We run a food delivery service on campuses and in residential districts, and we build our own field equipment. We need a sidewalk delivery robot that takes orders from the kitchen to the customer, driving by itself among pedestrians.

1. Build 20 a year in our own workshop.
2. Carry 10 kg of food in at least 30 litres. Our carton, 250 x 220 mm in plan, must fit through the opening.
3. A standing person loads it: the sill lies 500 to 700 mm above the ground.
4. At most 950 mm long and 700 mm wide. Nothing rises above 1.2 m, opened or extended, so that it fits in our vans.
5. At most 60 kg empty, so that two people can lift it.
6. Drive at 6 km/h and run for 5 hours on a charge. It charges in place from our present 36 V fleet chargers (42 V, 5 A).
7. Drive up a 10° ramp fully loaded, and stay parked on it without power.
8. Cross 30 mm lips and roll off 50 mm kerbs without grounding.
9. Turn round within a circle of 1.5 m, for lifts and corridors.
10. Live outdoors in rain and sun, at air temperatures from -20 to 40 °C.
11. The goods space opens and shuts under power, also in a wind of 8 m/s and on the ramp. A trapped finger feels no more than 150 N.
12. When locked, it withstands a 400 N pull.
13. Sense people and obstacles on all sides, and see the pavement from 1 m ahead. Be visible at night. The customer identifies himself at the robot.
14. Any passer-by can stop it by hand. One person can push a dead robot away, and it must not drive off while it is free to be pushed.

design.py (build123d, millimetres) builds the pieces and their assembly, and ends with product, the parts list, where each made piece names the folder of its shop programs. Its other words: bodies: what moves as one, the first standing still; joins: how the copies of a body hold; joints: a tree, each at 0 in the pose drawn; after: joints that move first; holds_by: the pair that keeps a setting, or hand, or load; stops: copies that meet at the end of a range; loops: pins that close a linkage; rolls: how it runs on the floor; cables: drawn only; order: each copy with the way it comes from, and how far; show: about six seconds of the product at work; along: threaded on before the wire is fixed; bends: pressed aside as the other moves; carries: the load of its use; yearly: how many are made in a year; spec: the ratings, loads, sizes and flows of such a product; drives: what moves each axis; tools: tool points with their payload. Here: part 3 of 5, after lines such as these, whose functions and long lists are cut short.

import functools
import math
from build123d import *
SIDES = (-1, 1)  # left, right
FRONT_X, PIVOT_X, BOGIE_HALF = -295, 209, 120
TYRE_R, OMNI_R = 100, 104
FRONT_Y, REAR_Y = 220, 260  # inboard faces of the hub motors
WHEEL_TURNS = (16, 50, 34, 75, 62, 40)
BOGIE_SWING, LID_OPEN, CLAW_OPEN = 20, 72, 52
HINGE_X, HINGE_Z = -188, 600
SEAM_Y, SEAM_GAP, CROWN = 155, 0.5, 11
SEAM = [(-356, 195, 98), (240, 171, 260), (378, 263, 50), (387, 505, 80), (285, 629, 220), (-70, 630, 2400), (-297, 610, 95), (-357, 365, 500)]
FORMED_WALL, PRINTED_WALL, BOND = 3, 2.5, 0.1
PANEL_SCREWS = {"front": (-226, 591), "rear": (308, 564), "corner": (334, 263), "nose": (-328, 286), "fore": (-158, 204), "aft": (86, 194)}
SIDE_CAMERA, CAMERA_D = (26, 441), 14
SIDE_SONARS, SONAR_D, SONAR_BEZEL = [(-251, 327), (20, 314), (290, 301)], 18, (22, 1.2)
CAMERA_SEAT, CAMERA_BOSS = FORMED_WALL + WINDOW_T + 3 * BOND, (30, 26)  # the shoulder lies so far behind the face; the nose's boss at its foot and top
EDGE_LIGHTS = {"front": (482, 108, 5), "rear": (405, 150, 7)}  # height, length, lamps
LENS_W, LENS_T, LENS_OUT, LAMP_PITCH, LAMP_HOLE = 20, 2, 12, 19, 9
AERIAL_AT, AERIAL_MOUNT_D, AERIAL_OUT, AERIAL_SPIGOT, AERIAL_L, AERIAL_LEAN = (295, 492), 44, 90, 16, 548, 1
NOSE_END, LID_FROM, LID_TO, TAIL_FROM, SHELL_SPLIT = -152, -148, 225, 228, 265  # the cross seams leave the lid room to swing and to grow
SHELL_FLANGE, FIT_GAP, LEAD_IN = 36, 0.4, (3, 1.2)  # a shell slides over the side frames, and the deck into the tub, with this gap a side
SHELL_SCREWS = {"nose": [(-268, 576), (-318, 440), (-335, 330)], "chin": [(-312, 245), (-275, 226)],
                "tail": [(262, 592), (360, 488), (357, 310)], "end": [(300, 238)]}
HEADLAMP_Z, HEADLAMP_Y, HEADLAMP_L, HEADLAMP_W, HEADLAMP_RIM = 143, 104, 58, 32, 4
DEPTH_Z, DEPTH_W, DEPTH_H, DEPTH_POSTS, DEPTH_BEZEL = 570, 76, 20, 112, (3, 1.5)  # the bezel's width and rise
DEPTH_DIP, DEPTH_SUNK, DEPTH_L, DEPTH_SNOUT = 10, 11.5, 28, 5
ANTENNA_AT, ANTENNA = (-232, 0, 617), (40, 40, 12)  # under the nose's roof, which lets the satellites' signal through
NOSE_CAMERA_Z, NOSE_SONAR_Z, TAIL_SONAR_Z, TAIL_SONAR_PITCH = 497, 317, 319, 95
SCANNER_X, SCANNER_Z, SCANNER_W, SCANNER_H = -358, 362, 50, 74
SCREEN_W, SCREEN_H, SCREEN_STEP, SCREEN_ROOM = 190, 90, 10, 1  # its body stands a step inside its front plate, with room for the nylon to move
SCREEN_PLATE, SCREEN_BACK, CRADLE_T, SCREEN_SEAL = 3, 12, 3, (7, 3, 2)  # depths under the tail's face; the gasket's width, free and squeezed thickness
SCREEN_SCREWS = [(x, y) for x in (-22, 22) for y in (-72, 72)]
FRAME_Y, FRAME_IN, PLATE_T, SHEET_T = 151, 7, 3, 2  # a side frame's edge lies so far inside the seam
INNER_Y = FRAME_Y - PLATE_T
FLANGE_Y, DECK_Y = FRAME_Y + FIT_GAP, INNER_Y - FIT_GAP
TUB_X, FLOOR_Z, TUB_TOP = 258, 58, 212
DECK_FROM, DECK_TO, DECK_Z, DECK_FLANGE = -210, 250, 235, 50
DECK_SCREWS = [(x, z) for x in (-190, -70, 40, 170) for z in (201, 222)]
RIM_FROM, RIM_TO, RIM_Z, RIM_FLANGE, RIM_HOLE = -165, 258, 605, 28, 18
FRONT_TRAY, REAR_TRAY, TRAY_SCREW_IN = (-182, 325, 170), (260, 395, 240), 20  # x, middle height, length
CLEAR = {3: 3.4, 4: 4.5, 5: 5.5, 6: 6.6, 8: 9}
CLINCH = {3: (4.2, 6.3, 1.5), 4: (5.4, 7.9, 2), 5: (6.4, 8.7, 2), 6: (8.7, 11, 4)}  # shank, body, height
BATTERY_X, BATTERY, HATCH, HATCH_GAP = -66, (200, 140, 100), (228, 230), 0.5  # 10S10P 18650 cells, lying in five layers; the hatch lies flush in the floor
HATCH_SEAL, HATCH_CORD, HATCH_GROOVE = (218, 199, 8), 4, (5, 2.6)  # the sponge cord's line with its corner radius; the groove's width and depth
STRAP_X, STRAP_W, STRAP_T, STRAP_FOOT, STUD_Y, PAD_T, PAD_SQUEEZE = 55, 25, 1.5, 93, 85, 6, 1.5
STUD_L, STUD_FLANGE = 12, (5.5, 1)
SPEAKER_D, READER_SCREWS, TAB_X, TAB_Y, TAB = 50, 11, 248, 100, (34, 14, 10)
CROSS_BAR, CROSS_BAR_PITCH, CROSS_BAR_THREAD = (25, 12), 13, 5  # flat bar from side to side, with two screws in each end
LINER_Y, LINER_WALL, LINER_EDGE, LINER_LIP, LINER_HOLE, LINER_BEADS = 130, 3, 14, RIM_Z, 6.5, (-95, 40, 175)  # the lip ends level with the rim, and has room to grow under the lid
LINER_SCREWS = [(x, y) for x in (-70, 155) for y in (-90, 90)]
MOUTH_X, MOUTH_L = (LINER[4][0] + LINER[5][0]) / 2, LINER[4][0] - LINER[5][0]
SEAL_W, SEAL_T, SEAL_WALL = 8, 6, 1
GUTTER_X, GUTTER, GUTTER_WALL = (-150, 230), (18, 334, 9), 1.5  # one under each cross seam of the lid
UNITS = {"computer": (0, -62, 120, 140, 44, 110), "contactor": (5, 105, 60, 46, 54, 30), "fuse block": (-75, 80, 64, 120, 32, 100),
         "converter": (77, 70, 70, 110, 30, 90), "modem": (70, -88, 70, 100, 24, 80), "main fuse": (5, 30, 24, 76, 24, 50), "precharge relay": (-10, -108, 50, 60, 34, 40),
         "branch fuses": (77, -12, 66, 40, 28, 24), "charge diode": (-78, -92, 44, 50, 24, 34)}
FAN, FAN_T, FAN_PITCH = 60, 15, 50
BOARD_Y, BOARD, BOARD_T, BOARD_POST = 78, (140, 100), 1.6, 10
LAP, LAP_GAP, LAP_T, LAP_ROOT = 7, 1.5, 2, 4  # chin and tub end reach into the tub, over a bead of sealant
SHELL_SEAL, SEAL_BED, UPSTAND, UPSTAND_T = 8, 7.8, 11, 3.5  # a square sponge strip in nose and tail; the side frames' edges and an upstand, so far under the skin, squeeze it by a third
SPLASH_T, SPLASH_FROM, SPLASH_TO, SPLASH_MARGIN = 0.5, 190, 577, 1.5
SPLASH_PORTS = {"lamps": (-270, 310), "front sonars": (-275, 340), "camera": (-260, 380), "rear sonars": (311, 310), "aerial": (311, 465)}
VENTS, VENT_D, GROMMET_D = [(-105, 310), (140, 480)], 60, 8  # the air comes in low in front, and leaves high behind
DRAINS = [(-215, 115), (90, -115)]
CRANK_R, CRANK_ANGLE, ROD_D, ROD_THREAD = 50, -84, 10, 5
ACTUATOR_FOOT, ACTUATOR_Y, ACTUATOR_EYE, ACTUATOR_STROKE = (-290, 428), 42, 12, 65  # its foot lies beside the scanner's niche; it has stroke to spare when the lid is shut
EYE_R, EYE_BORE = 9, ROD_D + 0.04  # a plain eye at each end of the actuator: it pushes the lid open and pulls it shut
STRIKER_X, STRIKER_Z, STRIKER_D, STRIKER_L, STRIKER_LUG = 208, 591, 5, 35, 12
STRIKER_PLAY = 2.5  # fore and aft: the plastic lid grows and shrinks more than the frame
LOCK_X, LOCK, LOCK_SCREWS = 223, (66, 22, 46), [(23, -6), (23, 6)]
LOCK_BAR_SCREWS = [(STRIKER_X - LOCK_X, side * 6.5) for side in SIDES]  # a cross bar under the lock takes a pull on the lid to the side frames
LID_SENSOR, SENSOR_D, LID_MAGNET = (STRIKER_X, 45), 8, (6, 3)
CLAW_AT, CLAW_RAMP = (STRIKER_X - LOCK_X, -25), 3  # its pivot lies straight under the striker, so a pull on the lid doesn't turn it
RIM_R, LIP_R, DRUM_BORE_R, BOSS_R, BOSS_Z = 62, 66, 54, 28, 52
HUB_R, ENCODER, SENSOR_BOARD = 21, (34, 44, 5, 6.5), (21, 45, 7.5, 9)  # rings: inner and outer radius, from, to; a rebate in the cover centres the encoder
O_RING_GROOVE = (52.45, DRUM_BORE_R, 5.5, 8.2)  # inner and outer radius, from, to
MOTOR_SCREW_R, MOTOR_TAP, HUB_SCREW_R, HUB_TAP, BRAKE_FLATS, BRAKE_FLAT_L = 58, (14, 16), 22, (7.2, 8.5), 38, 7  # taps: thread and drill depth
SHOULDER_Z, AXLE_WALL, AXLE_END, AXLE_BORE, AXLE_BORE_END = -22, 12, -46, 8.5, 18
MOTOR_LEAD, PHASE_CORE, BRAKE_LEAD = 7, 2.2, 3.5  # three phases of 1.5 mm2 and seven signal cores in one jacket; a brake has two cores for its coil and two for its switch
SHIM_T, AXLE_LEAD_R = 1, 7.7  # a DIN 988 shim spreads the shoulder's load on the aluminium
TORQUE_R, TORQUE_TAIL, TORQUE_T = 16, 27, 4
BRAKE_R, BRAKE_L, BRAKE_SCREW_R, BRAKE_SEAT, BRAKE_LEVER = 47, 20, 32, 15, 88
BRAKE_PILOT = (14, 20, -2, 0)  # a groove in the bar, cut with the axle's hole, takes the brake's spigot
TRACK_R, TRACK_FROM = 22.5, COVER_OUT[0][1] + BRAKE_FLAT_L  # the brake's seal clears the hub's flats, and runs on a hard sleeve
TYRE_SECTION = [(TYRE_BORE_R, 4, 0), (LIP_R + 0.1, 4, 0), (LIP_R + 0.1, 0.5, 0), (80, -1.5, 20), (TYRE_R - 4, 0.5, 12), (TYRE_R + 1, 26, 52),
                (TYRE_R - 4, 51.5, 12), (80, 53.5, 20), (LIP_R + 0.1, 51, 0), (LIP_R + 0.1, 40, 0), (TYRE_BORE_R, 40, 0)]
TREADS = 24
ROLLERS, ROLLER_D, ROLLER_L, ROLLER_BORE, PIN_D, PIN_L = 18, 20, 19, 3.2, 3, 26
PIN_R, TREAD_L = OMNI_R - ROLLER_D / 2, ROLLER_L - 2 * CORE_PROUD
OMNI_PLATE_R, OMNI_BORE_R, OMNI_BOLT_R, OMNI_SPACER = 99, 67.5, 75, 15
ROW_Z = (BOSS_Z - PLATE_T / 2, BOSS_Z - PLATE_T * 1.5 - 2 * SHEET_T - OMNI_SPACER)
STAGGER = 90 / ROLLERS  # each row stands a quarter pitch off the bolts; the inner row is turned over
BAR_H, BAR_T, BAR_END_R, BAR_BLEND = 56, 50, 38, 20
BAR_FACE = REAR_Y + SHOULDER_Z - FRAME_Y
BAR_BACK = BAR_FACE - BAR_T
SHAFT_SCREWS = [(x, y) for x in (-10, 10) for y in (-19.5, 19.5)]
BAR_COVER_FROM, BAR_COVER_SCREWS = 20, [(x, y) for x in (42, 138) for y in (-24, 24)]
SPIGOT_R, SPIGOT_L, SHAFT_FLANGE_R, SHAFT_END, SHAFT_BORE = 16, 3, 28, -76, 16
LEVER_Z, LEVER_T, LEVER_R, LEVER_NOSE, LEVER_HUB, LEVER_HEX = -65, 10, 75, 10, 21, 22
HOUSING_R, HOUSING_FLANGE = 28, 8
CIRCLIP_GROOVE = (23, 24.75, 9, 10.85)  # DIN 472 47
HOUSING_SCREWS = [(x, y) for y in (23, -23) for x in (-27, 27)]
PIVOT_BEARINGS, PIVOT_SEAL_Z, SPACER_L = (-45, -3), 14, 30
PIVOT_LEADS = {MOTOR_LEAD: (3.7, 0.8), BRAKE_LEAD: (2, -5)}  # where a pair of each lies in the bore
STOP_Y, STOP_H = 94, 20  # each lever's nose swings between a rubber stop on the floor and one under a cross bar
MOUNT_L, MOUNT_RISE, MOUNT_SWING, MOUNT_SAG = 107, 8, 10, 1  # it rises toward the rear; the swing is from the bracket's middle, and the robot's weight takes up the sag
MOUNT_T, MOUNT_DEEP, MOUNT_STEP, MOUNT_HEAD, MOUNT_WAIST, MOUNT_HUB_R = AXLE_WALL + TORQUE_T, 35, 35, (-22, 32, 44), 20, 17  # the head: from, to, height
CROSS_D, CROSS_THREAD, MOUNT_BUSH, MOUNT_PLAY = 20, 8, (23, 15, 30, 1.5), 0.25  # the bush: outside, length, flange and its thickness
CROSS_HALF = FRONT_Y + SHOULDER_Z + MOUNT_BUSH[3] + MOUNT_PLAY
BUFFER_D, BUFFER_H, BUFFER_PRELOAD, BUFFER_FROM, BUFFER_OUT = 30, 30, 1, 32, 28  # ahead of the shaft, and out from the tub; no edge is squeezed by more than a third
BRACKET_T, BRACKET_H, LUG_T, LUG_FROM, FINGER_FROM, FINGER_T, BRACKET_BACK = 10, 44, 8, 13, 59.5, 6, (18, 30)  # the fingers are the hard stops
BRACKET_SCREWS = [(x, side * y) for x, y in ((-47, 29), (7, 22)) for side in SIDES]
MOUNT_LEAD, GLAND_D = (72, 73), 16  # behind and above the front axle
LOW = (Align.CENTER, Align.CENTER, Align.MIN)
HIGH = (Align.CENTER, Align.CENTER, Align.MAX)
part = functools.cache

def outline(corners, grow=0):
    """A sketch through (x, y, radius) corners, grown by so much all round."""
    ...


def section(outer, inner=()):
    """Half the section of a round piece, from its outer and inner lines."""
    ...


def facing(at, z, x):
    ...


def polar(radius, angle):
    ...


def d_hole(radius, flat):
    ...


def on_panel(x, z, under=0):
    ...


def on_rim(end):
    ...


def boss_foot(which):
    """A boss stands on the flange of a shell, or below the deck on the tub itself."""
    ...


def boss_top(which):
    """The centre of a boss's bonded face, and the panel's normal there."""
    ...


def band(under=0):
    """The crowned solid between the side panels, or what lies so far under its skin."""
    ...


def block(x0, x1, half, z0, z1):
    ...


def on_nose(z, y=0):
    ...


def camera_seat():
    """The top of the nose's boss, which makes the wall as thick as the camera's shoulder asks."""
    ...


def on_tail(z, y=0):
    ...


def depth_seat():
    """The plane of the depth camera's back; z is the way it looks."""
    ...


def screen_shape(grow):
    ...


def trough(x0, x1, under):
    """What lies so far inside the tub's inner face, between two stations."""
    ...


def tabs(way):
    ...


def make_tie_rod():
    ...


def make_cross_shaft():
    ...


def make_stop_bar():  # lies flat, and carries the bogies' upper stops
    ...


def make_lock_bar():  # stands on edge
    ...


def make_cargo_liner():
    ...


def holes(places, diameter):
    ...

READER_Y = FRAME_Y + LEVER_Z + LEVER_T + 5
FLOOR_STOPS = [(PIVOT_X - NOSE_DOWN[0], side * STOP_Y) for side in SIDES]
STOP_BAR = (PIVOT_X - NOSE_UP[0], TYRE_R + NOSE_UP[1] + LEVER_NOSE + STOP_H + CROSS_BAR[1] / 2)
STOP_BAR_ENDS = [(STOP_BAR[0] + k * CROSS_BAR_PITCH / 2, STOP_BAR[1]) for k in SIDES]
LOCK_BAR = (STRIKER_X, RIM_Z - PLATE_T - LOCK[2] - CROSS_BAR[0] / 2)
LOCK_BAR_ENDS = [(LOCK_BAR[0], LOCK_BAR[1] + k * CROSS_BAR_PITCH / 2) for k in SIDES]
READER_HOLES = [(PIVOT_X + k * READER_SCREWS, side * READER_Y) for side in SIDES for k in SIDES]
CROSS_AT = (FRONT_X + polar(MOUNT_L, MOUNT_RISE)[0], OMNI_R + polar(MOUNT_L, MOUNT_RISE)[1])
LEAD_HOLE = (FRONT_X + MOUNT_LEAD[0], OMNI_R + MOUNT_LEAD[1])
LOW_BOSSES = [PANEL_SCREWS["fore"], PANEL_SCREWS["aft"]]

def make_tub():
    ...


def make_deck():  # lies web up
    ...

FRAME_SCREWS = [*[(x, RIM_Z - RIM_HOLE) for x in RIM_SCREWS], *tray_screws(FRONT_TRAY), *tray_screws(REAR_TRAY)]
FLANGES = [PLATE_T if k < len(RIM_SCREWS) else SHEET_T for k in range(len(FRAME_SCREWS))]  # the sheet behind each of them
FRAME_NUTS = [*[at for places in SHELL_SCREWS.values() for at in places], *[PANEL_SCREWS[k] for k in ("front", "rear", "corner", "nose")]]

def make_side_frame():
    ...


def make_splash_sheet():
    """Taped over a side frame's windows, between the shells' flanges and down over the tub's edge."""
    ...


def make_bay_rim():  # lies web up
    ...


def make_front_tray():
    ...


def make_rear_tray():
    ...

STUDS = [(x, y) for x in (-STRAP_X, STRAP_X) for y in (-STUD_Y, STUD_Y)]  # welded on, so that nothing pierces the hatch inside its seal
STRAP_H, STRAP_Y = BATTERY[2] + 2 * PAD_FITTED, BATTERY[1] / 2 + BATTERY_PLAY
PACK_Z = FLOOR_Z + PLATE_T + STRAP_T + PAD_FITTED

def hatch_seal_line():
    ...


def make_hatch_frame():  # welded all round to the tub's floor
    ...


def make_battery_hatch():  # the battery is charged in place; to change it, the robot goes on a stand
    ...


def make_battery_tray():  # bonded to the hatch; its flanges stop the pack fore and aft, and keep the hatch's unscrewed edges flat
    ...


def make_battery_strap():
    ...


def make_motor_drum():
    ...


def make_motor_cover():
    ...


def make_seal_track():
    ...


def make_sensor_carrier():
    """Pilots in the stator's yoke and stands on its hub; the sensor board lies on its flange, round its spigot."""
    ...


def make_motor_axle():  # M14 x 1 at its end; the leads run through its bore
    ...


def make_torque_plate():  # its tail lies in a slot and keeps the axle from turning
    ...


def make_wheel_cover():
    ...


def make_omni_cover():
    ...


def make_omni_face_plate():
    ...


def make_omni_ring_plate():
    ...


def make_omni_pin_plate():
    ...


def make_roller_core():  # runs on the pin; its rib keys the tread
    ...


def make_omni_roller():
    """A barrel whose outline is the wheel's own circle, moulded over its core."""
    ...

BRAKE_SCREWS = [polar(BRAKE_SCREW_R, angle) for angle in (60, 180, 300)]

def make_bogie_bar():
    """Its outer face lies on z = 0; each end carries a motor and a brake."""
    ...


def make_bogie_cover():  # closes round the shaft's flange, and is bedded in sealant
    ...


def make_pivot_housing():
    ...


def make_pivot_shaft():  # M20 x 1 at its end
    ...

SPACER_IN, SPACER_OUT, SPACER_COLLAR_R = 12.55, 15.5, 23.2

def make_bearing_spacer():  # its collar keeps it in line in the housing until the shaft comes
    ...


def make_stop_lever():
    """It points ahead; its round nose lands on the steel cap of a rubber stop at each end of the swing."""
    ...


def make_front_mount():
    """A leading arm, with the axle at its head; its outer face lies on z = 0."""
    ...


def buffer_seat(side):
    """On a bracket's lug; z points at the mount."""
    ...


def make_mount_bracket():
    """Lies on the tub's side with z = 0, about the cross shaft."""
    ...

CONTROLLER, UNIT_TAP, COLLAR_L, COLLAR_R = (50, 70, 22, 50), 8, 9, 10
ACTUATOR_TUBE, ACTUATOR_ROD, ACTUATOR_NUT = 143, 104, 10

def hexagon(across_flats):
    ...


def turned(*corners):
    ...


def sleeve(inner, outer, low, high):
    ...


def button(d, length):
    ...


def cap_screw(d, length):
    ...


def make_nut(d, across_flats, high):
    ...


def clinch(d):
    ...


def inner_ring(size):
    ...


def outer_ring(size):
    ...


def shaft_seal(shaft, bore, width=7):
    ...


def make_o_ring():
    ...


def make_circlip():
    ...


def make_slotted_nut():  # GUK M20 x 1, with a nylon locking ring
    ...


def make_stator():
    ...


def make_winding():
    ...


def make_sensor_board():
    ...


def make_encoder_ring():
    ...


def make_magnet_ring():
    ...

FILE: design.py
@part
def make_tyre():
    with BuildPart() as tyre:
        revolve(section(TYRE_SECTION), Axis.Z)
        for z, lean, start in ((11, -14, 0), (41, 14, 180 / TREADS)):
            with Locations((0, 0, z)):
                with PolarLocations(TYRE_R, TREADS, start):
                    Box(7, 2, 18, rotation=(0, -lean, 0), mode=Mode.SUBTRACT)
    return tyre.part


def make_axle_grommet():  # bedded in sealant round the motor's lead
    bore, outside = MOTOR_LEAD / 2 + 0.05, AXLE_BORE / 2 - 0.03
    return turned((bore, AXLE_END - 1), (5.5, AXLE_END - 1), (5.5, AXLE_END), (outside, AXLE_END), (outside, AXLE_END + 8), (bore, AXLE_END + 8))


@part
def make_pivot_grommet():  # bedded in sealant round a bogie's four leads
    with BuildPart() as grommet:
        Cylinder(SHAFT_BORE / 2 - 0.03, 10, align=LOW)
        for d, (x, y) in PIVOT_LEADS.items():
            extrude(holes([(-x, y), (x, y)], d + 0.05), 10, mode=Mode.SUBTRACT)
    return grommet.part


@part
def make_brake_body():
    """Its lever, beside the tyre, latches the brake off so that a dead robot can be pushed; that opens a switch, and the drives stay dead."""
    face, (inner, outer, depth, _) = SHOULDER_Z + BRAKE_L, BRAKE_PILOT
    tip = SHOULDER_Z + depth + 0.2
    spigot = [(inner + 1, SHOULDER_Z), (inner + 1, tip), (outer - 0.5, tip), (outer - 0.03, tip + 0.5), (outer - 0.03, SHOULDER_Z)]
    seat = [(26, face), (26, TRACK_FROM), (TRACK_R + 1, TRACK_FROM), (TRACK_R + 1, -7)]
    with BuildPart() as brake:
        add(turned((11, SHOULDER_Z), *spigot, (BRAKE_R, SHOULDER_Z), (BRAKE_R, face), *seat, (27.6, -7), (27.6, -13.5), (11, -13.5)))
        with Locations((-BRAKE_R - 2, 0, SHOULDER_Z + 8)):  # the switch
            Box(12, 16, 8, align=LOW)
        with BuildSketch(Plane.XY.offset(SHOULDER_Z + 4)):
            with Locations((-(BRAKE_R + BRAKE_LEVER - 8) / 2, 0)):
                SlotOverall(BRAKE_LEVER - BRAKE_R + 8, 12)
        extrude(amount=4)
        with Locations(*[(x, y, face) for x, y in BRAKE_SCREWS]):
            CounterBoreHole(CLEAR[4] / 2, 3.9, BRAKE_L - BRAKE_SEAT, BRAKE_L)
    return brake.part


@part
def make_brake_disc():
    with BuildPart() as disc:
        with BuildSketch(Plane.XY.offset(-13.4)):
            Circle(27.3)
            add(d_hole(HUB_R + 0.1, BRAKE_FLATS / 2 + 0.1) & Rot(0, 0, 180) * d_hole(HUB_R + 0.1, BRAKE_FLATS / 2 + 0.1), mode=Mode.SUBTRACT)
        extrude(amount=6.3)
    return disc.part


BUFFER_PLATE, BUFFER_TAP, BUFFER_BUSH_R = 2, 9, 6.25


def make_buffer_plate():  # the steel foot of a buffer or bump stop, with its closed M8 bush
    return turned((4, 0), (BUFFER_D / 2 - 0.3, 0), (BUFFER_D / 2 - 0.3, BUFFER_PLATE), (BUFFER_BUSH_R, BUFFER_PLATE), (BUFFER_BUSH_R, BUFFER_TAP + 1), (0, BUFFER_TAP + 1), (0, BUFFER_TAP), (4, BUFFER_TAP))


def make_buffer_rubber(height):
    return turned((BUFFER_BUSH_R, BUFFER_PLATE), (BUFFER_D / 2, BUFFER_PLATE), (BUFFER_D / 2, height), (0, height), (0, BUFFER_TAP + 1), (BUFFER_BUSH_R, BUFFER_TAP + 1))


def make_stop_cap():
    return turned((0, STOP_H - BUFFER_PLATE), (BUFFER_D / 2 - 0.3, STOP_H - BUFFER_PLATE), (BUFFER_D / 2 - 0.3, STOP_H), (0, STOP_H))


@part
def make_gland():
    bore = MOTOR_LEAD / 2 + 0.1
    with BuildPart() as gland:
        add(turned((bore, -8), (GLAND_D / 2, -8), (GLAND_D / 2, 5.5), (10.6, 5.5), (10.6, 19), (7.6, 25), (bore, 25)))
        extrude(hexagon(19) - holes([(0, 0)], 2 * bore), 3.5)
    return gland.part


def make_bush(bore, outside, length, flange, flange_t):
    return turned((bore / 2, flange_t), (flange / 2, flange_t), (flange / 2, 0), (outside / 2, 0), (outside / 2, -length), (bore / 2, -length))


@part
def make_lid_seal():
    """A hollow D section round the bay's mouth, with a vent hole at each end."""
    with BuildPart() as seal:
        with BuildSketch(mode=Mode.PRIVATE) as line:
            RectangleRounded(MOUTH_L + 2 + SEAL_W, 2 * (LINER_Y + 1) + SEAL_W, LINER_EDGE + 1 + SEAL_W / 2)
        with BuildSketch(Plane.XZ):
            with Locations((MOUTH_L / 2 + 1 + SEAL_W / 2, 0)):
                for wall, mode in ((0, Mode.ADD), (SEAL_WALL, Mode.SUBTRACT)):
                    half, top = SEAL_W / 2 - wall, SEAL_T - wall
                    add(outline([(-half, wall), (half, wall), (half, top, half - 0.5), (-half, top, half - 0.5)]), mode=mode)
        sweep(path=line.sketch.wire())
        with GridLocations(MOUTH_L + 2 + 2 * SEAL_W, 0, 2, 1):
            with Locations((0, 0, 1.8)):
                Cylinder(0.6, 4, rotation=(0, 90, 0), mode=Mode.SUBTRACT)
    return seal.part


@part
def make_hatch_seal():
    with BuildPart() as seal:
        with BuildSketch(Plane.XZ):
            with Locations((HATCH_SEAL[0] / 2, HATCH_GROOVE[1] / 2)):
                Circle(HATCH_CORD / 2)
        sweep(path=hatch_seal_line().wire())
    return seal.part


@part
def make_shell_seal(way):
    """Along the lower edge of the nose (way is -1) or the tail, and up beside both its flanges; at its free size, in the middle of its gap."""
    middle = (PRINTED_WALL + SEAL_BED) / 2
    ends, low = (way * 420, GUTTER_X[way > 0] + way * (GUTTER[0] / 2 + 2)), SHELL_SPLIT + SEAM_GAP
    with BuildPart() as seal:
        add(block(*ends, FLANGE_Y - BOND, low, 700))
        add(block(*ends, FLANGE_Y - BOND - SHELL_SEAL, low + SHELL_SEAL, 700), mode=Mode.SUBTRACT)
        add(band(middle - SHELL_SEAL / 2), mode=Mode.INTERSECT)
        add(band(middle + SHELL_SEAL / 2), mode=Mode.SUBTRACT)
    return seal.part


@part
def make_seam_bead(way):
    """Fills the butt joint and the lap at an end of the tub, and runs on between the shell's flanges and the side frames."""
    tip, end, face = (way * (TUB_X + x) for x in (-LAP, 0, SEAM_GAP))
    with BuildPart() as bead:
        add([trough(end, face, -PLATE_T), trough(tip, end, 0)])
        add([trough(tip, face, LAP_GAP), tabs(way)], mode=Mode.SUBTRACT)
        with BuildSketch(*[Plane.XZ.offset(side * (FRAME_Y + FIT_GAP / 2)) for side in SIDES]):
            add(outline([(end, TUB_TOP - LAP), (face, TUB_TOP - LAP), (face, TUB_TOP), (way * 420, TUB_TOP), (way * 420, SHELL_SPLIT), (end, SHELL_SPLIT)]))
            add(outline(SEAM, -FRAME_IN), mode=Mode.INTERSECT)
            add(holes(FRAME_NUTS, CLINCH[4][1]), mode=Mode.SUBTRACT)
        extrude(amount=FIT_GAP / 2, both=True)
    return bead.part


@part
def make_screen_seal():
    width, free, squeezed = SCREEN_SEAL
    with BuildPart() as seal:
        extrude(Pos(0, 0, -SCREEN_PLATE - squeezed) * (screen_shape(-SCREEN_ROOM) - screen_shape(-SCREEN_ROOM - width)), free)
    return seal.part

def snap_skin(hole, flange, high):
    """A flange outside a splash sheet, whose outer face lies on z = 0, and a barb behind it."""
    r = hole / 2
    return [(r - 0.5, -SPLASH_T - 2.5), (r + 0.5, -SPLASH_T - 0.5), (r + 0.5, -SPLASH_T), (r, -SPLASH_T), (r, 0), (flange / 2, 0), (flange / 2, high)]


def make_grommet(bore):
    skin = snap_skin(GROMMET_D, GROMMET_D + 5, 1.5)
    return turned((bore / 2, skin[0][1]), *skin, (bore / 2, skin[-1][1]))


@part
def make_vent():  # its louvres slope down and outward; the filter mat behind them is not drawn
    skin, bore = snap_skin(VENT_D, VENT_D + 8, 7), VENT_D / 2 - 2
    with BuildPart() as louvres:
        with Locations((0, 0, 3.5)):
            with GridLocations(0, 6, 1, 9):
                Box(VENT_D, 1, 9, rotation=(45, 0, 0))
        Cylinder(bore + 1, skin[-1][1], align=LOW, mode=Mode.INTERSECT)
    with BuildPart() as vent:
        add([turned((bore, skin[0][1]), *skin, (bore, skin[-1][1])), louvres.part])
    return vent.part


def make_drain_valve():  # a duckbill, which lets drips out and no spray in
    r = GROMMET_D / 2
    return turned((r - 1, 1), (r + 2, 1), (r + 2, 0), (r - 0.03, 0), (r - 0.03, -PLATE_T - 1), (1, -PLATE_T - 5), (0.2, -PLATE_T - 5), (r - 1, -PLATE_T - 0.5))


def make_scanner_grommet():  # bedded in sealant round the scanner's lead
    inside = 1 + PRINTED_WALL
    return turned((2.05, 1), (4.95, 1), (4.95, inside), (7, inside), (7, inside + 1.5), (2.05, inside + 1.5))


def make_stud():
    flange, high = STUD_FLANGE
    return turned((0, 0), (flange / 2, 0), (flange / 2, high), (2, high), (2, STUD_L), (0, STUD_L))


def make_lid_sensor():
    return turned((0, 1.5), (SENSOR_D / 2 + 2, 1.5), (SENSOR_D / 2 + 2, 0), (SENSOR_D / 2, 0), (SENSOR_D / 2, -20), (0, -20))


@part
def make_battery_pad():
    with BuildPart() as pad:
        Box(STRAP_W, BATTERY[1] - 16, PAD_T, align=LOW)
    return pad.part


@part
def make_antenna():
    with BuildPart() as antenna:
        with BuildSketch():
            RectangleRounded(*ANTENNA[:2], 6)
        extrude(amount=-ANTENNA[2])
    return antenna.part


@part
def make_collar():
    with BuildPart() as collar:
        add(sleeve(ROD_D / 2 - 0.02, COLLAR_R, 0, COLLAR_L))
        Box(COLLAR_R, 1.2, COLLAR_L, align=(Align.MIN, Align.CENTER, Align.MIN), mode=Mode.SUBTRACT)
        with Locations((7.4, 0, COLLAR_L / 2)):  # its clamping screw
            Cylinder(1.5, 15, rotation=(90, 0, 0))
    return collar.part


def unit(length, width, height, pitch):
    """A case that is screwed from below."""
    with BuildPart() as case:
        with BuildSketch():
            RectangleRounded(length, width, 3)
        extrude(amount=height)
        with GridLocations(0, pitch, 1, 2):
            Cylinder(2, UNIT_TAP, align=LOW, mode=Mode.SUBTRACT)
    return case.part


@part
def make_finned_unit(length, width, height, pitch):
    with BuildPart() as case:
        add(unit(length, width, height, pitch))
        with Locations((0, 0, height)):
            with GridLocations(0, 10, 1, int(width / 10) - 1):
                Box(length, 6, 7, align=HIGH, mode=Mode.SUBTRACT)
    return case.part


@part
def make_terminal_unit(length, width, height, pitch, terminals):
    with BuildPart() as case:
        add(unit(length, width, height - 8, pitch))
        with GridLocations(0, width / terminals, 1, terminals):
            with Locations((0, 0, height - 8)):
                Cylinder(4, 8, align=LOW)
    return case.part


@part
def make_computer():
    length, width, height, pitch = UNITS["computer"][2:]
    with BuildPart() as computer:
        add(make_finned_unit(length, width, height, pitch))
        with Locations((0, 0, height)):
            with GridLocations(FAN_PITCH, FAN_PITCH, 2, 2):
                Cylinder(4.5, 9, align=HIGH)
                Cylinder(2, UNIT_TAP, align=HIGH, mode=Mode.SUBTRACT)
    return computer.part


@part
def make_fan_frame():
    with BuildPart() as frame:
        with BuildSketch():
            RectangleRounded(FAN, FAN, 4)
            Circle(28.5, mode=Mode.SUBTRACT)
            with GridLocations(FAN_PITCH, FAN_PITCH, 2, 2):
                Circle(2.15, mode=Mode.SUBTRACT)
        extrude(amount=FAN_T)
        Cylinder(14.5, 2.4, align=LOW)
        with PolarLocations(21.5, 3):
            Box(16, 3.8, 2.4, align=LOW)
    return frame.part


@part
def make_fan_rotor():
    with BuildPart() as rotor:
        with Locations((0, 0, 8.5)):
            Cylinder(14.5, 12)
            with PolarLocations(20, 7):
                Box(13, 15, 0.8, rotation=(40, 0, 0))
    return rotor.part


@part
def make_battery():
    with BuildPart() as battery:
        Box(*BATTERY, align=LOW)
        fillet(battery.edges().filter_by(Axis.X), 3)
        with Locations((BATTERY[0] / 2 - 16, 0, BATTERY[2])):  # its plug
            Box(16, 30, 10, align=LOW)
    return battery.part


@part
def make_reader():
    with BuildPart() as reader:
        Box(2 * READER_SCREWS + 8, 9, 8, align=LOW)
        with Locations((0, 0, 8)):
            Box(14, 4.5, TYRE_R - FLOOR_Z - PLATE_T - 8 - 20.5, align=(Align.CENTER, Align.MIN, Align.MIN))
        with GridLocations(2 * READER_SCREWS, 0, 2, 1):
            Cylinder(1.5, 6, align=LOW, mode=Mode.SUBTRACT)
    return reader.part


def make_pivot_encoder_ring():
    low, high = LEVER_Z + LEVER_T, PIVOT_BEARINGS[0]
    return turned((SPACER_IN, low), (20, low), (20, high - 4.5), (SPACER_OUT, high - 4.5), (SPACER_OUT, high), (SPACER_IN, high))


def make_sonar():
    """Its bezel lies on the skin."""
    r, (bezel, face) = SONAR_D / 2, SONAR_BEZEL
    return turned((0, face), (r - 2.2, face), (r - 2.2, face - 1), (r - 1.2, face - 1), (r - 1.2, face), (r + 0.5, face), (bezel / 2, 0.6), (bezel / 2, 0), (r, 0), (r, -14), (4, -14), (4, -20), (0, -20))


def make_camera():
    """Its shoulder lies behind the skin."""
    r = CAMERA_D / 2
    return turned((0, -0.5), (r - 2, -1.5), (r - 1.2, 0.6), (r, 0.6), (r, -CAMERA_SEAT), (11, -CAMERA_SEAT), (11, -20), (0, -20))


@part
def make_depth_camera():
    """Its back lies on z = 0."""
    with BuildPart() as camera:
        for length, width, depth in ((90, 25, DEPTH_L - DEPTH_SNOUT), (DEPTH_W, DEPTH_H, DEPTH_L)):
            with BuildSketch():
                SlotOverall(length, width, rotation=90)
            extrude(amount=depth)
        with Locations(*[(0, y, DEPTH_L) for y in (-25, 0, 25)]):
            Cylinder(4, 1, align=HIGH, mode=Mode.SUBTRACT)
        with GridLocations(0, 45, 1, 2):
            Cylinder(1.5, 5, align=LOW, mode=Mode.SUBTRACT)
    return camera.part


SCANNER_BASE = 36


@part
def make_scanner_base():
    with BuildPart() as base:
        with BuildSketch():
            RectangleRounded(SCANNER_W, SCANNER_W, 8)
        extrude(amount=SCANNER_BASE)
        with Locations((12, -18), (12, 18)):
            Cylinder(1.5, 7, align=LOW, mode=Mode.SUBTRACT)
    return base.part


def make_scanner_head():
    return turned((0, SCANNER_BASE), (SCANNER_W / 2 - 1, SCANNER_BASE), (SCANNER_W / 2 - 4, SCANNER_H, 4), (0, SCANNER_H))


@part
def make_headlamp():
    with BuildPart() as lamp:
        with BuildSketch():
            SlotOverall(HEADLAMP_L, HEADLAMP_W)
        extrude(amount=7)
        fillet(lamp.faces().sort_by(Axis.Z)[-1].edges(), 6.5)
        with BuildSketch():  # the lens's rim lies on the prow
            SlotOverall(HEADLAMP_L - 2 * HEADLAMP_RIM, HEADLAMP_W - 2 * HEADLAMP_RIM)
        extrude(amount=-16)
    return lamp.part


@part
def make_lamp_bar(end):
    _, length, count = EDGE_LIGHTS[end]
    with BuildPart() as bar:
        with Locations((0, 0, -FORMED_WALL - 0.3)):
            Box(length - 12, 12, 3, align=HIGH)
            with GridLocations(LAMP_PITCH, 0, count, 1):
                Cylinder(LAMP_HOLE / 2 - 0.1, FORMED_WALL, align=LOW)
    return bar.part


@part
def make_screen():
    with BuildPart() as screen:
        extrude(Pos(0, 0, 1) * screen_shape(0), -1 - SCREEN_PLATE)
        extrude(screen_shape(-SCREEN_STEP), -SCREEN_BACK)
        extrude(Pos(0, 0, -SCREEN_BACK) * holes(SCREEN_SCREWS, 4), UNIT_TAP, mode=Mode.SUBTRACT)
    return screen.part


def make_aerial():
    return turned((0, -10), (3, -10), (3, 0), (5, 0), (5, 16), (2.5, 30), (1.3, 32), (1.3, AERIAL_L - 185), (2.5, AERIAL_L - 183), (2.5, AERIAL_L - 1), (0, AERIAL_L))


def make_stop_body():
    return turned((0, 20), (9, 20), (9, 11), (14.75, 11), (14.75, 0), (11, 0), (11, -13), (10, -13), (10, -20), (0, -20))


def make_stop_head():
    return turned((0, 20), (15, 20), (15, 39, 7), (0, 39))


@part
def make_stop_contacts():
    with BuildPart() as contacts:
        with Locations((0, 0, -20)):
            Box(20, 38, 27, align=HIGH)
    return contacts.part


def make_panel_barrel(rise):
    """A key switch or socket with an M16 x 1 barrel."""
    return turned((0, rise - 2), (5, rise - 2), (5, rise), (9.5, rise), (9.5, 0), (8, 0), (8, -15), (7, -15), (7, -28), (0, -28))


@part
def make_socket_cap():  # its tether is not drawn
    with BuildPart() as cap:
        add(turned((9.25, 0), (11.5, 0), (11.5, 5, 1.5), (0, 5), (0, 3), (9.25, 3)))
        with Locations((13, 0, 3)):  # a tab to pull it by
            Box(10, 8, 2, align=LOW)
    return cap.part


def crank(opening):
    x, z = polar(CRANK_R, CRANK_ANGLE + opening)
    return HINGE_X + x, HINGE_Z + z


ACTUATOR_OUT, ACTUATOR_IN = math.dist(crank(LID_OPEN), ACTUATOR_FOOT), math.dist(crank(0), ACTUATOR_FOOT)
STROKE = ACTUATOR_OUT - ACTUATOR_IN


@part
def make_actuator_case():
    """Its foot's pin lies along x, its tube along z."""
    with BuildPart() as case:
        Cylinder(EYE_R, ACTUATOR_EYE, rotation=(0, 90, 0))
        Box(ACTUATOR_EYE, 16, 14, align=LOW)
        with BuildSketch(Plane.XY.offset(14)):
            with Locations((14, 0)):
                SlotOverall(60, 32)
        extrude(amount=22)
        with Locations((0, 0, 36)):
            Cylinder(11, ACTUATOR_TUBE - 36, align=LOW)
            with Locations((29, 0)):
                Cylinder(14, 58, align=LOW)
        with Locations((0, 0, ACTUATOR_OUT - ACTUATOR_STROKE - ACTUATOR_ROD)):
            Cylinder(8.55, ACTUATOR_STROKE + ACTUATOR_NUT, align=LOW, mode=Mode.SUBTRACT)
            Cylinder(7.05, ACTUATOR_TUBE, align=LOW, mode=Mode.SUBTRACT)
        Cylinder(EYE_BORE / 2, ACTUATOR_EYE, rotation=(0, 90, 0), mode=Mode.SUBTRACT)
    return case.part


@part
def make_actuator_rod():
    with BuildPart() as rod:
        Cylinder(EYE_R, ACTUATOR_EYE, rotation=(0, 90, 0))
        add(turned((0, -ACTUATOR_ROD), (8.5, -ACTUATOR_ROD), (8.5, ACTUATOR_NUT - ACTUATOR_ROD), (7, ACTUATOR_NUT - ACTUATOR_ROD), (7, -13), (5.5, -11), (5.5, -6), (0, -6)))
        Cylinder(EYE_BORE / 2, ACTUATOR_EYE, rotation=(0, 90, 0), mode=Mode.SUBTRACT)
    return rod.part


CLAW_T = 4


@part
def make_lock_case():
    """Its top lies on z = 0. The striker lands on the floor of its slot, which sets the claw's play and the seal's squeeze."""
    with BuildPart() as case:
        Box(*LOCK, align=HIGH)
        with Locations((STRIKER_X - LOCK_X, 0, 0)):
            Box(STRIKER_D + 2 * STRIKER_PLAY, LOCK[1], RIM_Z - PLATE_T - STRIKER_Z + STRIKER_D / 2, align=HIGH, mode=Mode.SUBTRACT)
        with Locations((CLAW_AT[0] + 5, 0, -0.8)):  # the claw's pocket is open below, so that it drains
            Box(40, CLAW_T + 0.2, LOCK[2], align=HIGH, mode=Mode.SUBTRACT)
        with Locations((CLAW_AT[0], 0, CLAW_AT[1])):
            Cylinder(2.5, CLAW_T + 1, rotation=(90, 0, 0))
        with Locations(*LOCK_SCREWS):
            Cylinder(2, UNIT_TAP, align=HIGH, mode=Mode.SUBTRACT)
        extrude(Pos(0, 0, -LOCK[2]) * holes(LOCK_BAR_SCREWS, 4), UNIT_TAP, mode=Mode.SUBTRACT)
    return case.part


@part
def make_lock_claw():
    """Its hook runs round the pivot and covers the whole slot, and its tip is a ramp that draws the lid down onto the seal."""
    inner = STRIKER_Z + STRIKER_D / 2 + 0.3 - (RIM_Z - PLATE_T + CLAW_AT[1])
    outer = inner + CLAW_RAMP + 3
    with BuildPart() as claw:
        with BuildSketch(Plane.XZ):
            with BuildLine():
                RadiusArc(polar(inner, 68), polar(inner, 101), -inner)
                Polyline(polar(inner, 101), polar(inner + CLAW_RAMP, 126), polar(outer, 126))
                RadiusArc(polar(outer, 126), polar(outer, 50), outer)
                Polyline(polar(outer, 50), (5, 0), (-1, 0), polar(inner, 68))
            make_face()
            Circle(6.5)
            Circle(2.54, mode=Mode.SUBTRACT)
        extrude(amount=CLAW_T / 2, both=True)
    return claw.part


# ---------------------------------------------------------------- places
FLIP = Rot(180, 0, 0)
UP, DOWN, AHEAD, BEHIND = (0, 0, 1), (0, 0, -1), (-1, 0, 0), (1, 0, 0)


def lifted(places, z, turn=Location()):
    return [place * Pos(0, 0, z) * turn for place in places]


def spread(places, points, z=0, turn=Location()):
    return [place * Pos(x, y, z) * turn for place in places for x, y in points]


def circle(radius, count, start=0):
    return [polar(radius, start + 360 * k / count) for k in range(count)]


def at_sides(points, y, way=1):
    """On both sides of the robot, left first; z points outward, or with way = -1 inward."""
    return [facing((x, side * y, z), (0, side * way, 0), BEHIND) for side in SIDES for x, z in points]


def right_hand(place):
    """A place on the left panel, as it lies on the right one."""
    flip, plane = lambda v: (v.X, -v.Y, v.Z), Plane(place)
    return facing(flip(plane.origin), flip(plane.z_dir), flip(plane.x_dir))


def on_panels(*places):
    left = [PANELS[0] * place for place in places]
    return left + [right_hand(place) for place in left]


def boss_place(which):
    normal = Plane(boss_top(which)).z_dir
    return facing((*PANEL_SCREWS[which], boss_foot(which)), UP, (normal.X, normal.Y, 0))


STATIONS = [("front", FRONT_X, FRONT_Y, OMNI_R, 1), ("middle", PIVOT_X - BOGIE_HALF, REAR_Y, TYRE_R, 1), ("rear", PIVOT_X + BOGIE_HALF, REAR_Y, TYRE_R, -1)]
HUBS = [facing((x, side * y, z), (0, side, 0), (way, 0, 0)) for _, x, y, z, way in STATIONS for side in SIDES]
AXLES = [hub * Rot(0, 0, -side * MOUNT_RISE) for hub, side in zip(HUBS, SIDES)] + HUBS[2:]
ROTORS = [hub * Rot(0, 0, turn) for hub, turn in zip(HUBS, WHEEL_TURNS)]
OMNIS, TYRED, BRAKED = ROTORS[:2], ROTORS[2:], AXLES[2:]
ROWS = [omni * Pos(0, 0, z) * turn for omni in OMNIS for z, turn in zip(ROW_Z, (Location(), FLIP))]
ROLLER_PLACES = [row * Rot(0, 0, STAGGER + 360 * k / ROLLERS) * Pos(PIN_R, 0, 0) * Rot(90, 0, 0) for row in ROWS for k in range(ROLLERS)]
OMNI_BOLTS = circle(OMNI_BOLT_R, 6)
OMNI_FACE, OMNI_BACK = BOSS_Z + PLATE_T, ROW_Z[1] - PLATE_T / 2 - SHEET_T
PIVOTS = [facing((PIVOT_X, side * FRAME_Y, TYRE_R), (0, side, 0), (-side, 0, 0)) for side in SIDES]
BARS = at_sides([(PIVOT_X, TYRE_R)], FRAME_Y + BAR_FACE)
BAR_COVERS = [bar * Pos(0, 0, -BAR_T - SHEET_T) * Rot(0, 0, turn) for bar in BARS for turn in (0, 180)]
MOUNTS = lifted(AXLES[:2], SHOULDER_Z)
MOUNT_BUSHES = [mount * Pos(MOUNT_L, 0, z) * turn for mount in MOUNTS for z, turn in ((0, Location()), (-MOUNT_DEEP, FLIP))]
BRACKETS = [at * Rot(0, 0, -side * (MOUNT_RISE + MOUNT_SAG)) for at, side in zip(at_sides([CROSS_AT], FRAME_Y), SIDES)]
BUFFER_PLACES = [bracket * buffer_seat(side) for bracket in BRACKETS for side in SIDES]
UNDER, FLOOR = [Pos(0, 0, FLOOR_Z)], [Pos(0, 0, FLOOR_Z + PLATE_T)]
LEVERS = [facing((PIVOT_X, side * (FRAME_Y + LEVER_Z + LEVER_T / 2) - LEVER_T / 2, TYRE_R), (0, 1, 0), AHEAD) for side in SIDES]
UPPER_STOPS = [Pos(STOP_BAR[0], side * STOP_Y, STOP_BAR[1] - CROSS_BAR[1] / 2) * FLIP for side in SIDES]
STOPS = spread(FLOOR, FLOOR_STOPS) + UPPER_STOPS
SPLASH_Y = FRAME_Y + BOND + SPLASH_T
PORTS = [(side, name) for side in SIDES for name in SPLASH_PORTS]
SPARE_PORTS = [(-1, "aerial"), (1, "front sonars")]
PORT_AT = dict(zip(PORTS, at_sides(SPLASH_PORTS.values(), SPLASH_Y)))
HATCH_AT = Pos(BATTERY_X, 0, FLOOR_Z)
STRAPS = spread([HATCH_AT], [(-STRAP_X, 0), (STRAP_X, 0)], PLATE_T + STRAP_T)
GUTTERS = [Pos(x, 0, RIM_Z) for x in GUTTER_X]
FRONT_BAY, REAR_BAY = facing((FRONT_TRAY[0], 0, FRONT_TRAY[1]), AHEAD, UP), facing((REAR_TRAY[0], 0, REAR_TRAY[1]), BEHIND, UP)
UNIT_AT = {name: (FRONT_BAY if name == "computer" else REAR_BAY) * Pos(x, y, SHEET_T) for name, (x, y, *_) in UNITS.items()}
FAN_AT = UNIT_AT["computer"] * Pos(0, 0, UNITS["computer"][4])
BOARD_AT = FRONT_BAY * Pos(0, BOARD_Y, BOARD_POST)
LOCK_AT = Pos(LOCK_X, 0, RIM_Z - PLATE_T)
LID = Pos(HINGE_X, 0, HINGE_Z) * Rot(0, -LID_OPEN, 0) * Pos(-HINGE_X, 0, -HINGE_Z)
ACTUATOR_WAY = tuple(Vector(crank(LID_OPEN)[0] - ACTUATOR_FOOT[0], 0, crank(LID_OPEN)[1] - ACTUATOR_FOOT[1]).normalized())
ACTUATOR_AT = facing((ACTUATOR_FOOT[0], ACTUATOR_Y, ACTUATOR_FOOT[1]), ACTUATOR_WAY, (0, 1, 0))
EYE_COLLARS = [Pos(0, ACTUATOR_Y, 0) * at for at in at_sides([ACTUATOR_FOOT, crank(LID_OPEN)], ACTUATOR_EYE / 2 + 0.2)]
SENSOR_AT = Pos(*LID_SENSOR, RIM_Z)
PANELS = [facing((0, side * SEAM_Y, 0), (0, side, 0), (-side, 0, 0)) for side in SIDES]
AERIAL_MOUNT = PANELS[1] * Pos(-AERIAL_AT[0], AERIAL_AT[1], 0)
SCANNER_AT = Pos(SCANNER_X, 0, SCANNER_Z)
SHELL_HOLES = [at for places in SHELL_SCREWS.values() for at in places]
TIES = [(PIVOT_X + x, TYRE_R + z) for x, z in HOUSING_SCREWS[:2]]

if __name__ == "__main__":
    DEPTH_AT = depth_seat()
    SONARS = [on_nose(NOSE_SONAR_Z), *[on_tail(TAIL_SONAR_Z, k * TAIL_SONAR_PITCH) for k in (-1, 0, 1)]]
    SIDE_SONAR_PLACES = on_panels(*[on_panel(*at) for at in SIDE_SONARS])
    CAMERAS = [camera_seat(), *on_panels(on_panel(*SIDE_CAMERA))]
    LAMPS = {end: on_panels(on_rim(end)) for end in EDGE_LIGHTS}
    BOSSES = {which: on_panels(boss_place(which)) for which in PANEL_SCREWS}
    assembly = Compound(children=[
        Pos(0, 0, FLOOR_Z) * make_tub(),  # Tub-1
        HATCH_AT * Pos(0, 0, PLATE_T) * make_hatch_frame(),  # Hatch frame-1
        Pos(0, 0, DECK_Z) * FLIP * make_deck(),  # Deck-1
        *[facing((0, y, 0), (0, -1, 0), BEHIND) * make_side_frame() for y in (-INNER_Y, FRAME_Y)],  # Side frame
        Pos(0, 0, RIM_Z) * FLIP * make_bay_rim(),  # Bay rim-1
        FRONT_BAY * make_front_tray(),  # Front tray-1
        REAR_BAY * make_rear_tray(),  # Rear tray-1
        *[at * make_tie_rod() for at in at_sides(TIES, INNER_Y, -1)[:2]],  # Tie rod
        *[at * clinch(5) for at in at_sides(DECK_SCREWS, DECK_Y - SHEET_T, -1) + spread([Pos(0, 0, DECK_Z - SHEET_T)], LINER_SCREWS, 0, FLIP)],  # Deck nut
        *[at * clinch(4) for at in at_sides(LOW_BOSSES, DECK_Y - SHEET_T, -1)],  # Deck panel nut
        *[at * button(5, 10) for at in at_sides(DECK_SCREWS, FRAME_Y)],  # Deck screw
        *[at * clinch(4) for at in at_sides(FRAME_NUTS, INNER_Y, -1)],  # Frame nut
        *[at * Pos(0, 0, t) * clinch(4) for at, t in zip(at_sides(FRAME_SCREWS, INNER_Y, -1), 2 * FLANGES)],  # Flange nut
        *[at * button(4, 8) for at in at_sides(FRAME_SCREWS, FRAME_Y)],  # Frame screw
        facing((STOP_BAR[0], 0, STOP_BAR[1]), (0, 1, 0), AHEAD) * make_stop_bar(),  # Stop bar-1
        facing((LOCK_BAR[0], 0, LOCK_BAR[1]), (0, 1, 0), UP) * make_lock_bar(),  # Lock bar-1
        *[at * button(CROSS_BAR_THREAD, 16) for at in at_sides(STOP_BAR_ENDS, FRAME_Y) + at_sides(LOCK_BAR_ENDS, FRAME_Y)],  # Cross bar screw
        *[facing((0, y, 0), (0, -1, 0), BEHIND) * make_splash_sheet() for y in (SPLASH_T - SPLASH_Y, SPLASH_Y)],  # Splash sheet
        *[facing((x, side * SPLASH_Y, z), (0, side, 0), (-side, 0, 0)) * make_vent() for side in SIDES for x, z in VENTS],  # Vent
        *[PORT_AT[port] * make_grommet(3.6) for port in PORTS if port not in SPARE_PORTS],  # Sheet grommet
        *[PORT_AT[port] * make_grommet(0) for port in SPARE_PORTS],  # Blind grommet
        *[at * make_drain_valve() for at in spread(FLOOR, DRAINS)],  # Drain valve
        Location() * make_cargo_liner(),  # Cargo liner-1
        *[at * sleeve(2.5, 9.5, 0, 2.5) for at in spread([Pos(0, 0, DECK_Z + LINER_WALL)], LINER_SCREWS)],  # Liner washer
        *[at * button(5, 12) for at in spread([Pos(0, 0, DECK_Z + LINER_WALL + 2.5)], LINER_SCREWS)],  # Liner screw

        *[at * make_motor_axle() for at in AXLES],  # Motor axle
        *[at * make_stator() for at in AXLES],  # Motor stator
        *[at * make_winding() for at in AXLES],  # Motor winding
        *[at * make_sensor_carrier() for at in AXLES],  # Sensor carrier
        *[at * make_sensor_board() for at in AXLES],  # Motor sensor board
        *[at * inner_ring(6003) for at in lifted(AXLES, -5)],  # Cover bearing inner ring
        *[at * outer_ring(6003) for at in lifted(ROTORS, -5)],  # Cover bearing outer ring
        *[at * inner_ring(6002) for at in lifted(AXLES, 40)],  # Drum bearing inner ring
        *[at * outer_ring(6002) for at in lifted(ROTORS, 40)],  # Drum bearing outer ring
        *[at * make_motor_drum() for at in ROTORS],  # Motor drum
        *[at * make_magnet_ring() for at in ROTORS],  # Motor magnet ring
        *[at * make_motor_cover() for at in OMNIS],  # Front motor cover
        *[at * make_motor_cover() for at in TYRED],  # Motor cover
        *[at * make_encoder_ring() for at in ROTORS],  # Motor encoder ring
        *[at * shaft_seal(17, 30) for at in lifted(ROTORS, -13)],  # Axle seal
        *[at * make_o_ring() for at in lifted(ROTORS, sum(O_RING_GROOVE[2:]) / 2)],  # Cover O-ring
        *[at * button(4, 16) for at in spread(ROTORS, circle(MOTOR_SCREW_R, 6), 0, FLIP)],  # Motor screw
        *[at * make_axle_grommet() for at in AXLES],  # Axle grommet
        *[at * sleeve(7.5, 10.5, 0, SHIM_T) for at in lifted(AXLES, SHOULDER_Z)],  # Axle shim
        *[at * make_torque_plate() for at in lifted(AXLES, SHOULDER_Z - AXLE_WALL - TORQUE_T)],  # Torque plate
        *[at * make_nut(14, 21, 7) for at in lifted(AXLES, SHOULDER_Z - AXLE_WALL - TORQUE_T, FLIP)],  # Axle nut
        *[at * make_tyre() for at in TYRED],  # Tyre
        *[at * make_wheel_cover() for at in TYRED],  # Wheel cover
        *[at * button(4, 8) for at in spread(TYRED, circle(HUB_SCREW_R, 3), BOSS_Z + 2)],  # Wheel cover screw
        *[at * make_brake_body() for at in BRAKED],  # Brake body
        *[at * make_brake_disc() for at in TYRED],  # Brake disc
        *[at * make_seal_track() for at in TYRED],  # Seal track
        *[at * shaft_seal(2 * TRACK_R, 52, 4) for at in lifted(BRAKED, TRACK_FROM)],  # Brake seal
        *[at * cap_screw(4, 22) for at in spread(BRAKED, BRAKE_SCREWS, SHOULDER_Z + BRAKE_SEAT)],  # Brake screw

        *[at * make_omni_face_plate() for at in lifted(OMNIS, BOSS_Z)],  # Omni face plate
        *[at * make_omni_pin_plate() for at in lifted(ROWS, -PLATE_T / 2)],  # Omni pin plate
        *[ROWS[2 * k + row] * Pos(0, 0, z) * make_omni_ring_plate() for k in (0, 1) for row, z in ((0, -3.5), (1, -3.5), (1, 1.5))],  # Omni ring plate
        *[at * make_omni_roller() for at in ROLLER_PLACES],  # Omni roller
        *[at * make_roller_core() for at in ROLLER_PLACES],  # Roller core
        *[at * turned((0, 0), (PIN_D / 2, 0), (PIN_D / 2, PIN_L), (0, PIN_L)) for at in lifted(ROLLER_PLACES, -PIN_L / 2)],  # Roller pin
        *[at * sleeve(2.15, 4, 0, OMNI_SPACER) for at in spread(OMNIS, OMNI_BOLTS, ROW_Z[1] + PLATE_T / 2 + SHEET_T)],  # Omni spacer
        *[at * button(4, 40) for at in spread(OMNIS, OMNI_BOLTS, OMNI_FACE)],  # Omni bolt
        *[at * make_nut(4, 7, 5) for at in spread(OMNIS, OMNI_BOLTS, OMNI_BACK, FLIP)],  # Omni nut
        *[at * button(4, 8) for at in spread(OMNIS, circle(HUB_SCREW_R, 3, 60), OMNI_FACE)],  # Omni plate screw
        *[at * make_omni_cover() for at in OMNIS],  # Omni cover
        *[at * button(4, 10) for at in spread(OMNIS, circle(HUB_SCREW_R, 3), OMNI_FACE + 2)],  # Omni cover screw
        *[at * make_front_mount() for at in MOUNTS],  # Front mount
        *[at * make_bush(CROSS_D, *MOUNT_BUSH) for at in MOUNT_BUSHES],  # Mount bush
        *[at * make_mount_bracket() for at in BRACKETS],  # Mount bracket

        *[at * cap_screw(6, 12) for at in spread(BRACKETS, BRACKET_SCREWS, -PLATE_T, FLIP)],  # Mount bracket screw
        at_sides([CROSS_AT], CROSS_HALF, -1)[0] * make_cross_shaft(),  # Cross shaft-1
        *[at * sleeve(4.2, 15, 0, 1.5) for at in at_sides([CROSS_AT], CROSS_HALF)],  # Cross shaft washer
        *[at * button(8, 16) for at in at_sides([CROSS_AT], CROSS_HALF + 1.5)],  # Cross shaft screw
        *[at * make_buffer_rubber(BUFFER_H) for at in BUFFER_PLACES],  # Buffer rubber
        *[at * make_buffer_plate() for at in BUFFER_PLACES],  # Buffer plate
        *[at * button(8, 16) for at in lifted(BUFFER_PLACES, -LUG_T, FLIP)],  # Buffer screw
        *[at * make_gland() for at in at_sides([LEAD_HOLE], INNER_Y, -1)],  # Cable gland
        *[at * make_nut(GLAND_D, 19, 2.8) for at in at_sides([LEAD_HOLE], FRAME_Y)],  # Gland nut

        *[at * make_bogie_bar() for at in BARS],  # Bogie bar
        *[at * make_bogie_cover() for at in BAR_COVERS],  # Bogie cover
        *[at * button(3, 8) for at in spread(BAR_COVERS, BAR_COVER_SCREWS, 0, FLIP)],  # Bogie cover screw
        *[at * button(6, 10) for at in BARS],  # Pivot plug
        *[at * make_pivot_shaft() for at in PIVOTS],  # Pivot shaft
        *[at * make_pivot_grommet() for at in lifted(PIVOTS, SHAFT_END + 1)],  # Pivot grommet
        *[at * cap_screw(5, 16) for at in spread(PIVOTS, SHAFT_SCREWS, BAR_BACK - 8, FLIP)],  # Shaft screw
        *[at * make_pivot_housing() for at in PIVOTS],  # Pivot housing
        *[at * cap_screw(6, 20) for at in spread(PIVOTS, HOUSING_SCREWS, HOUSING_FLANGE)],  # Housing screw
        *[at * clinch(6) for at in spread(PIVOTS, HOUSING_SCREWS[2:], -PLATE_T, FLIP)],  # Housing nut
        *[at * Pos(0, 0, z) * inner_ring(6005) for at in PIVOTS for z in PIVOT_BEARINGS],  # Pivot bearing inner ring
        *[at * Pos(0, 0, z) * outer_ring(6005) for at in PIVOTS for z in PIVOT_BEARINGS],  # Pivot bearing outer ring
        *[at * make_bearing_spacer() for at in lifted(PIVOTS, PIVOT_BEARINGS[1] - SPACER_L)],  # Bearing spacer
        *[at * make_circlip() for at in lifted(PIVOTS, CIRCLIP_GROOVE[2])],  # Pivot circlip
        *[at * shaft_seal(30, 47) for at in lifted(PIVOTS, PIVOT_SEAL_Z + 7, FLIP)],  # Pivot seal
        *[at * make_pivot_encoder_ring() for at in PIVOTS],  # Pivot encoder ring
        *[at * make_stop_lever() for at in LEVERS],  # Stop lever
        *[at * make_slotted_nut() for at in lifted(PIVOTS, LEVER_Z, FLIP)],  # Pivot nut
        *[FLOOR[0] * Pos(PIVOT_X, side * READER_Y) * Rot(0, 0, 90 + 90 * side) * make_reader() for side in SIDES],  # Pivot encoder reader
        *[at * button(3, 8) for at in spread(UNDER, READER_HOLES, 0, FLIP)],  # Reader screw
        *[at * make_buffer_plate() for at in STOPS],  # Bump stop plate
        *[at * make_buffer_rubber(STOP_H - BUFFER_PLATE) for at in STOPS],  # Bump stop
        *[at * make_stop_cap() for at in STOPS],  # Bump stop cap
        *[at * button(8, 10) for at in spread(UNDER, FLOOR_STOPS, 0, FLIP)],  # Bump stop screw
        *[at * button(8, 20) for at in lifted(UPPER_STOPS, -CROSS_BAR[1], FLIP)],  # Upper stop screw

        HATCH_AT * make_battery_hatch(),  # Battery hatch-1
        HATCH_AT * Pos(0, 0, PLATE_T) * make_hatch_seal(),  # Hatch seal-1
        HATCH_AT * Pos(0, 0, PLATE_T) * Rot(0, 0, 90) * make_battery_tray(),  # Battery tray-1
        Pos(BATTERY_X, 0, PACK_Z) * make_battery(),  # Battery-1
        *[at * make_battery_strap() for at in STRAPS],  # Battery strap
        *[at * make_battery_pad() for at in lifted(STRAPS, STRAP_H - PAD_T) + STRAPS],  # Battery pad
        *[at * make_stud() for at in spread([HATCH_AT], STUDS, PLATE_T)],  # Strap stud
        *[at * make_nut(4, 7, 5) for at in spread([HATCH_AT], STUDS, PLATE_T + 2 * STRAP_T)],  # Strap nut
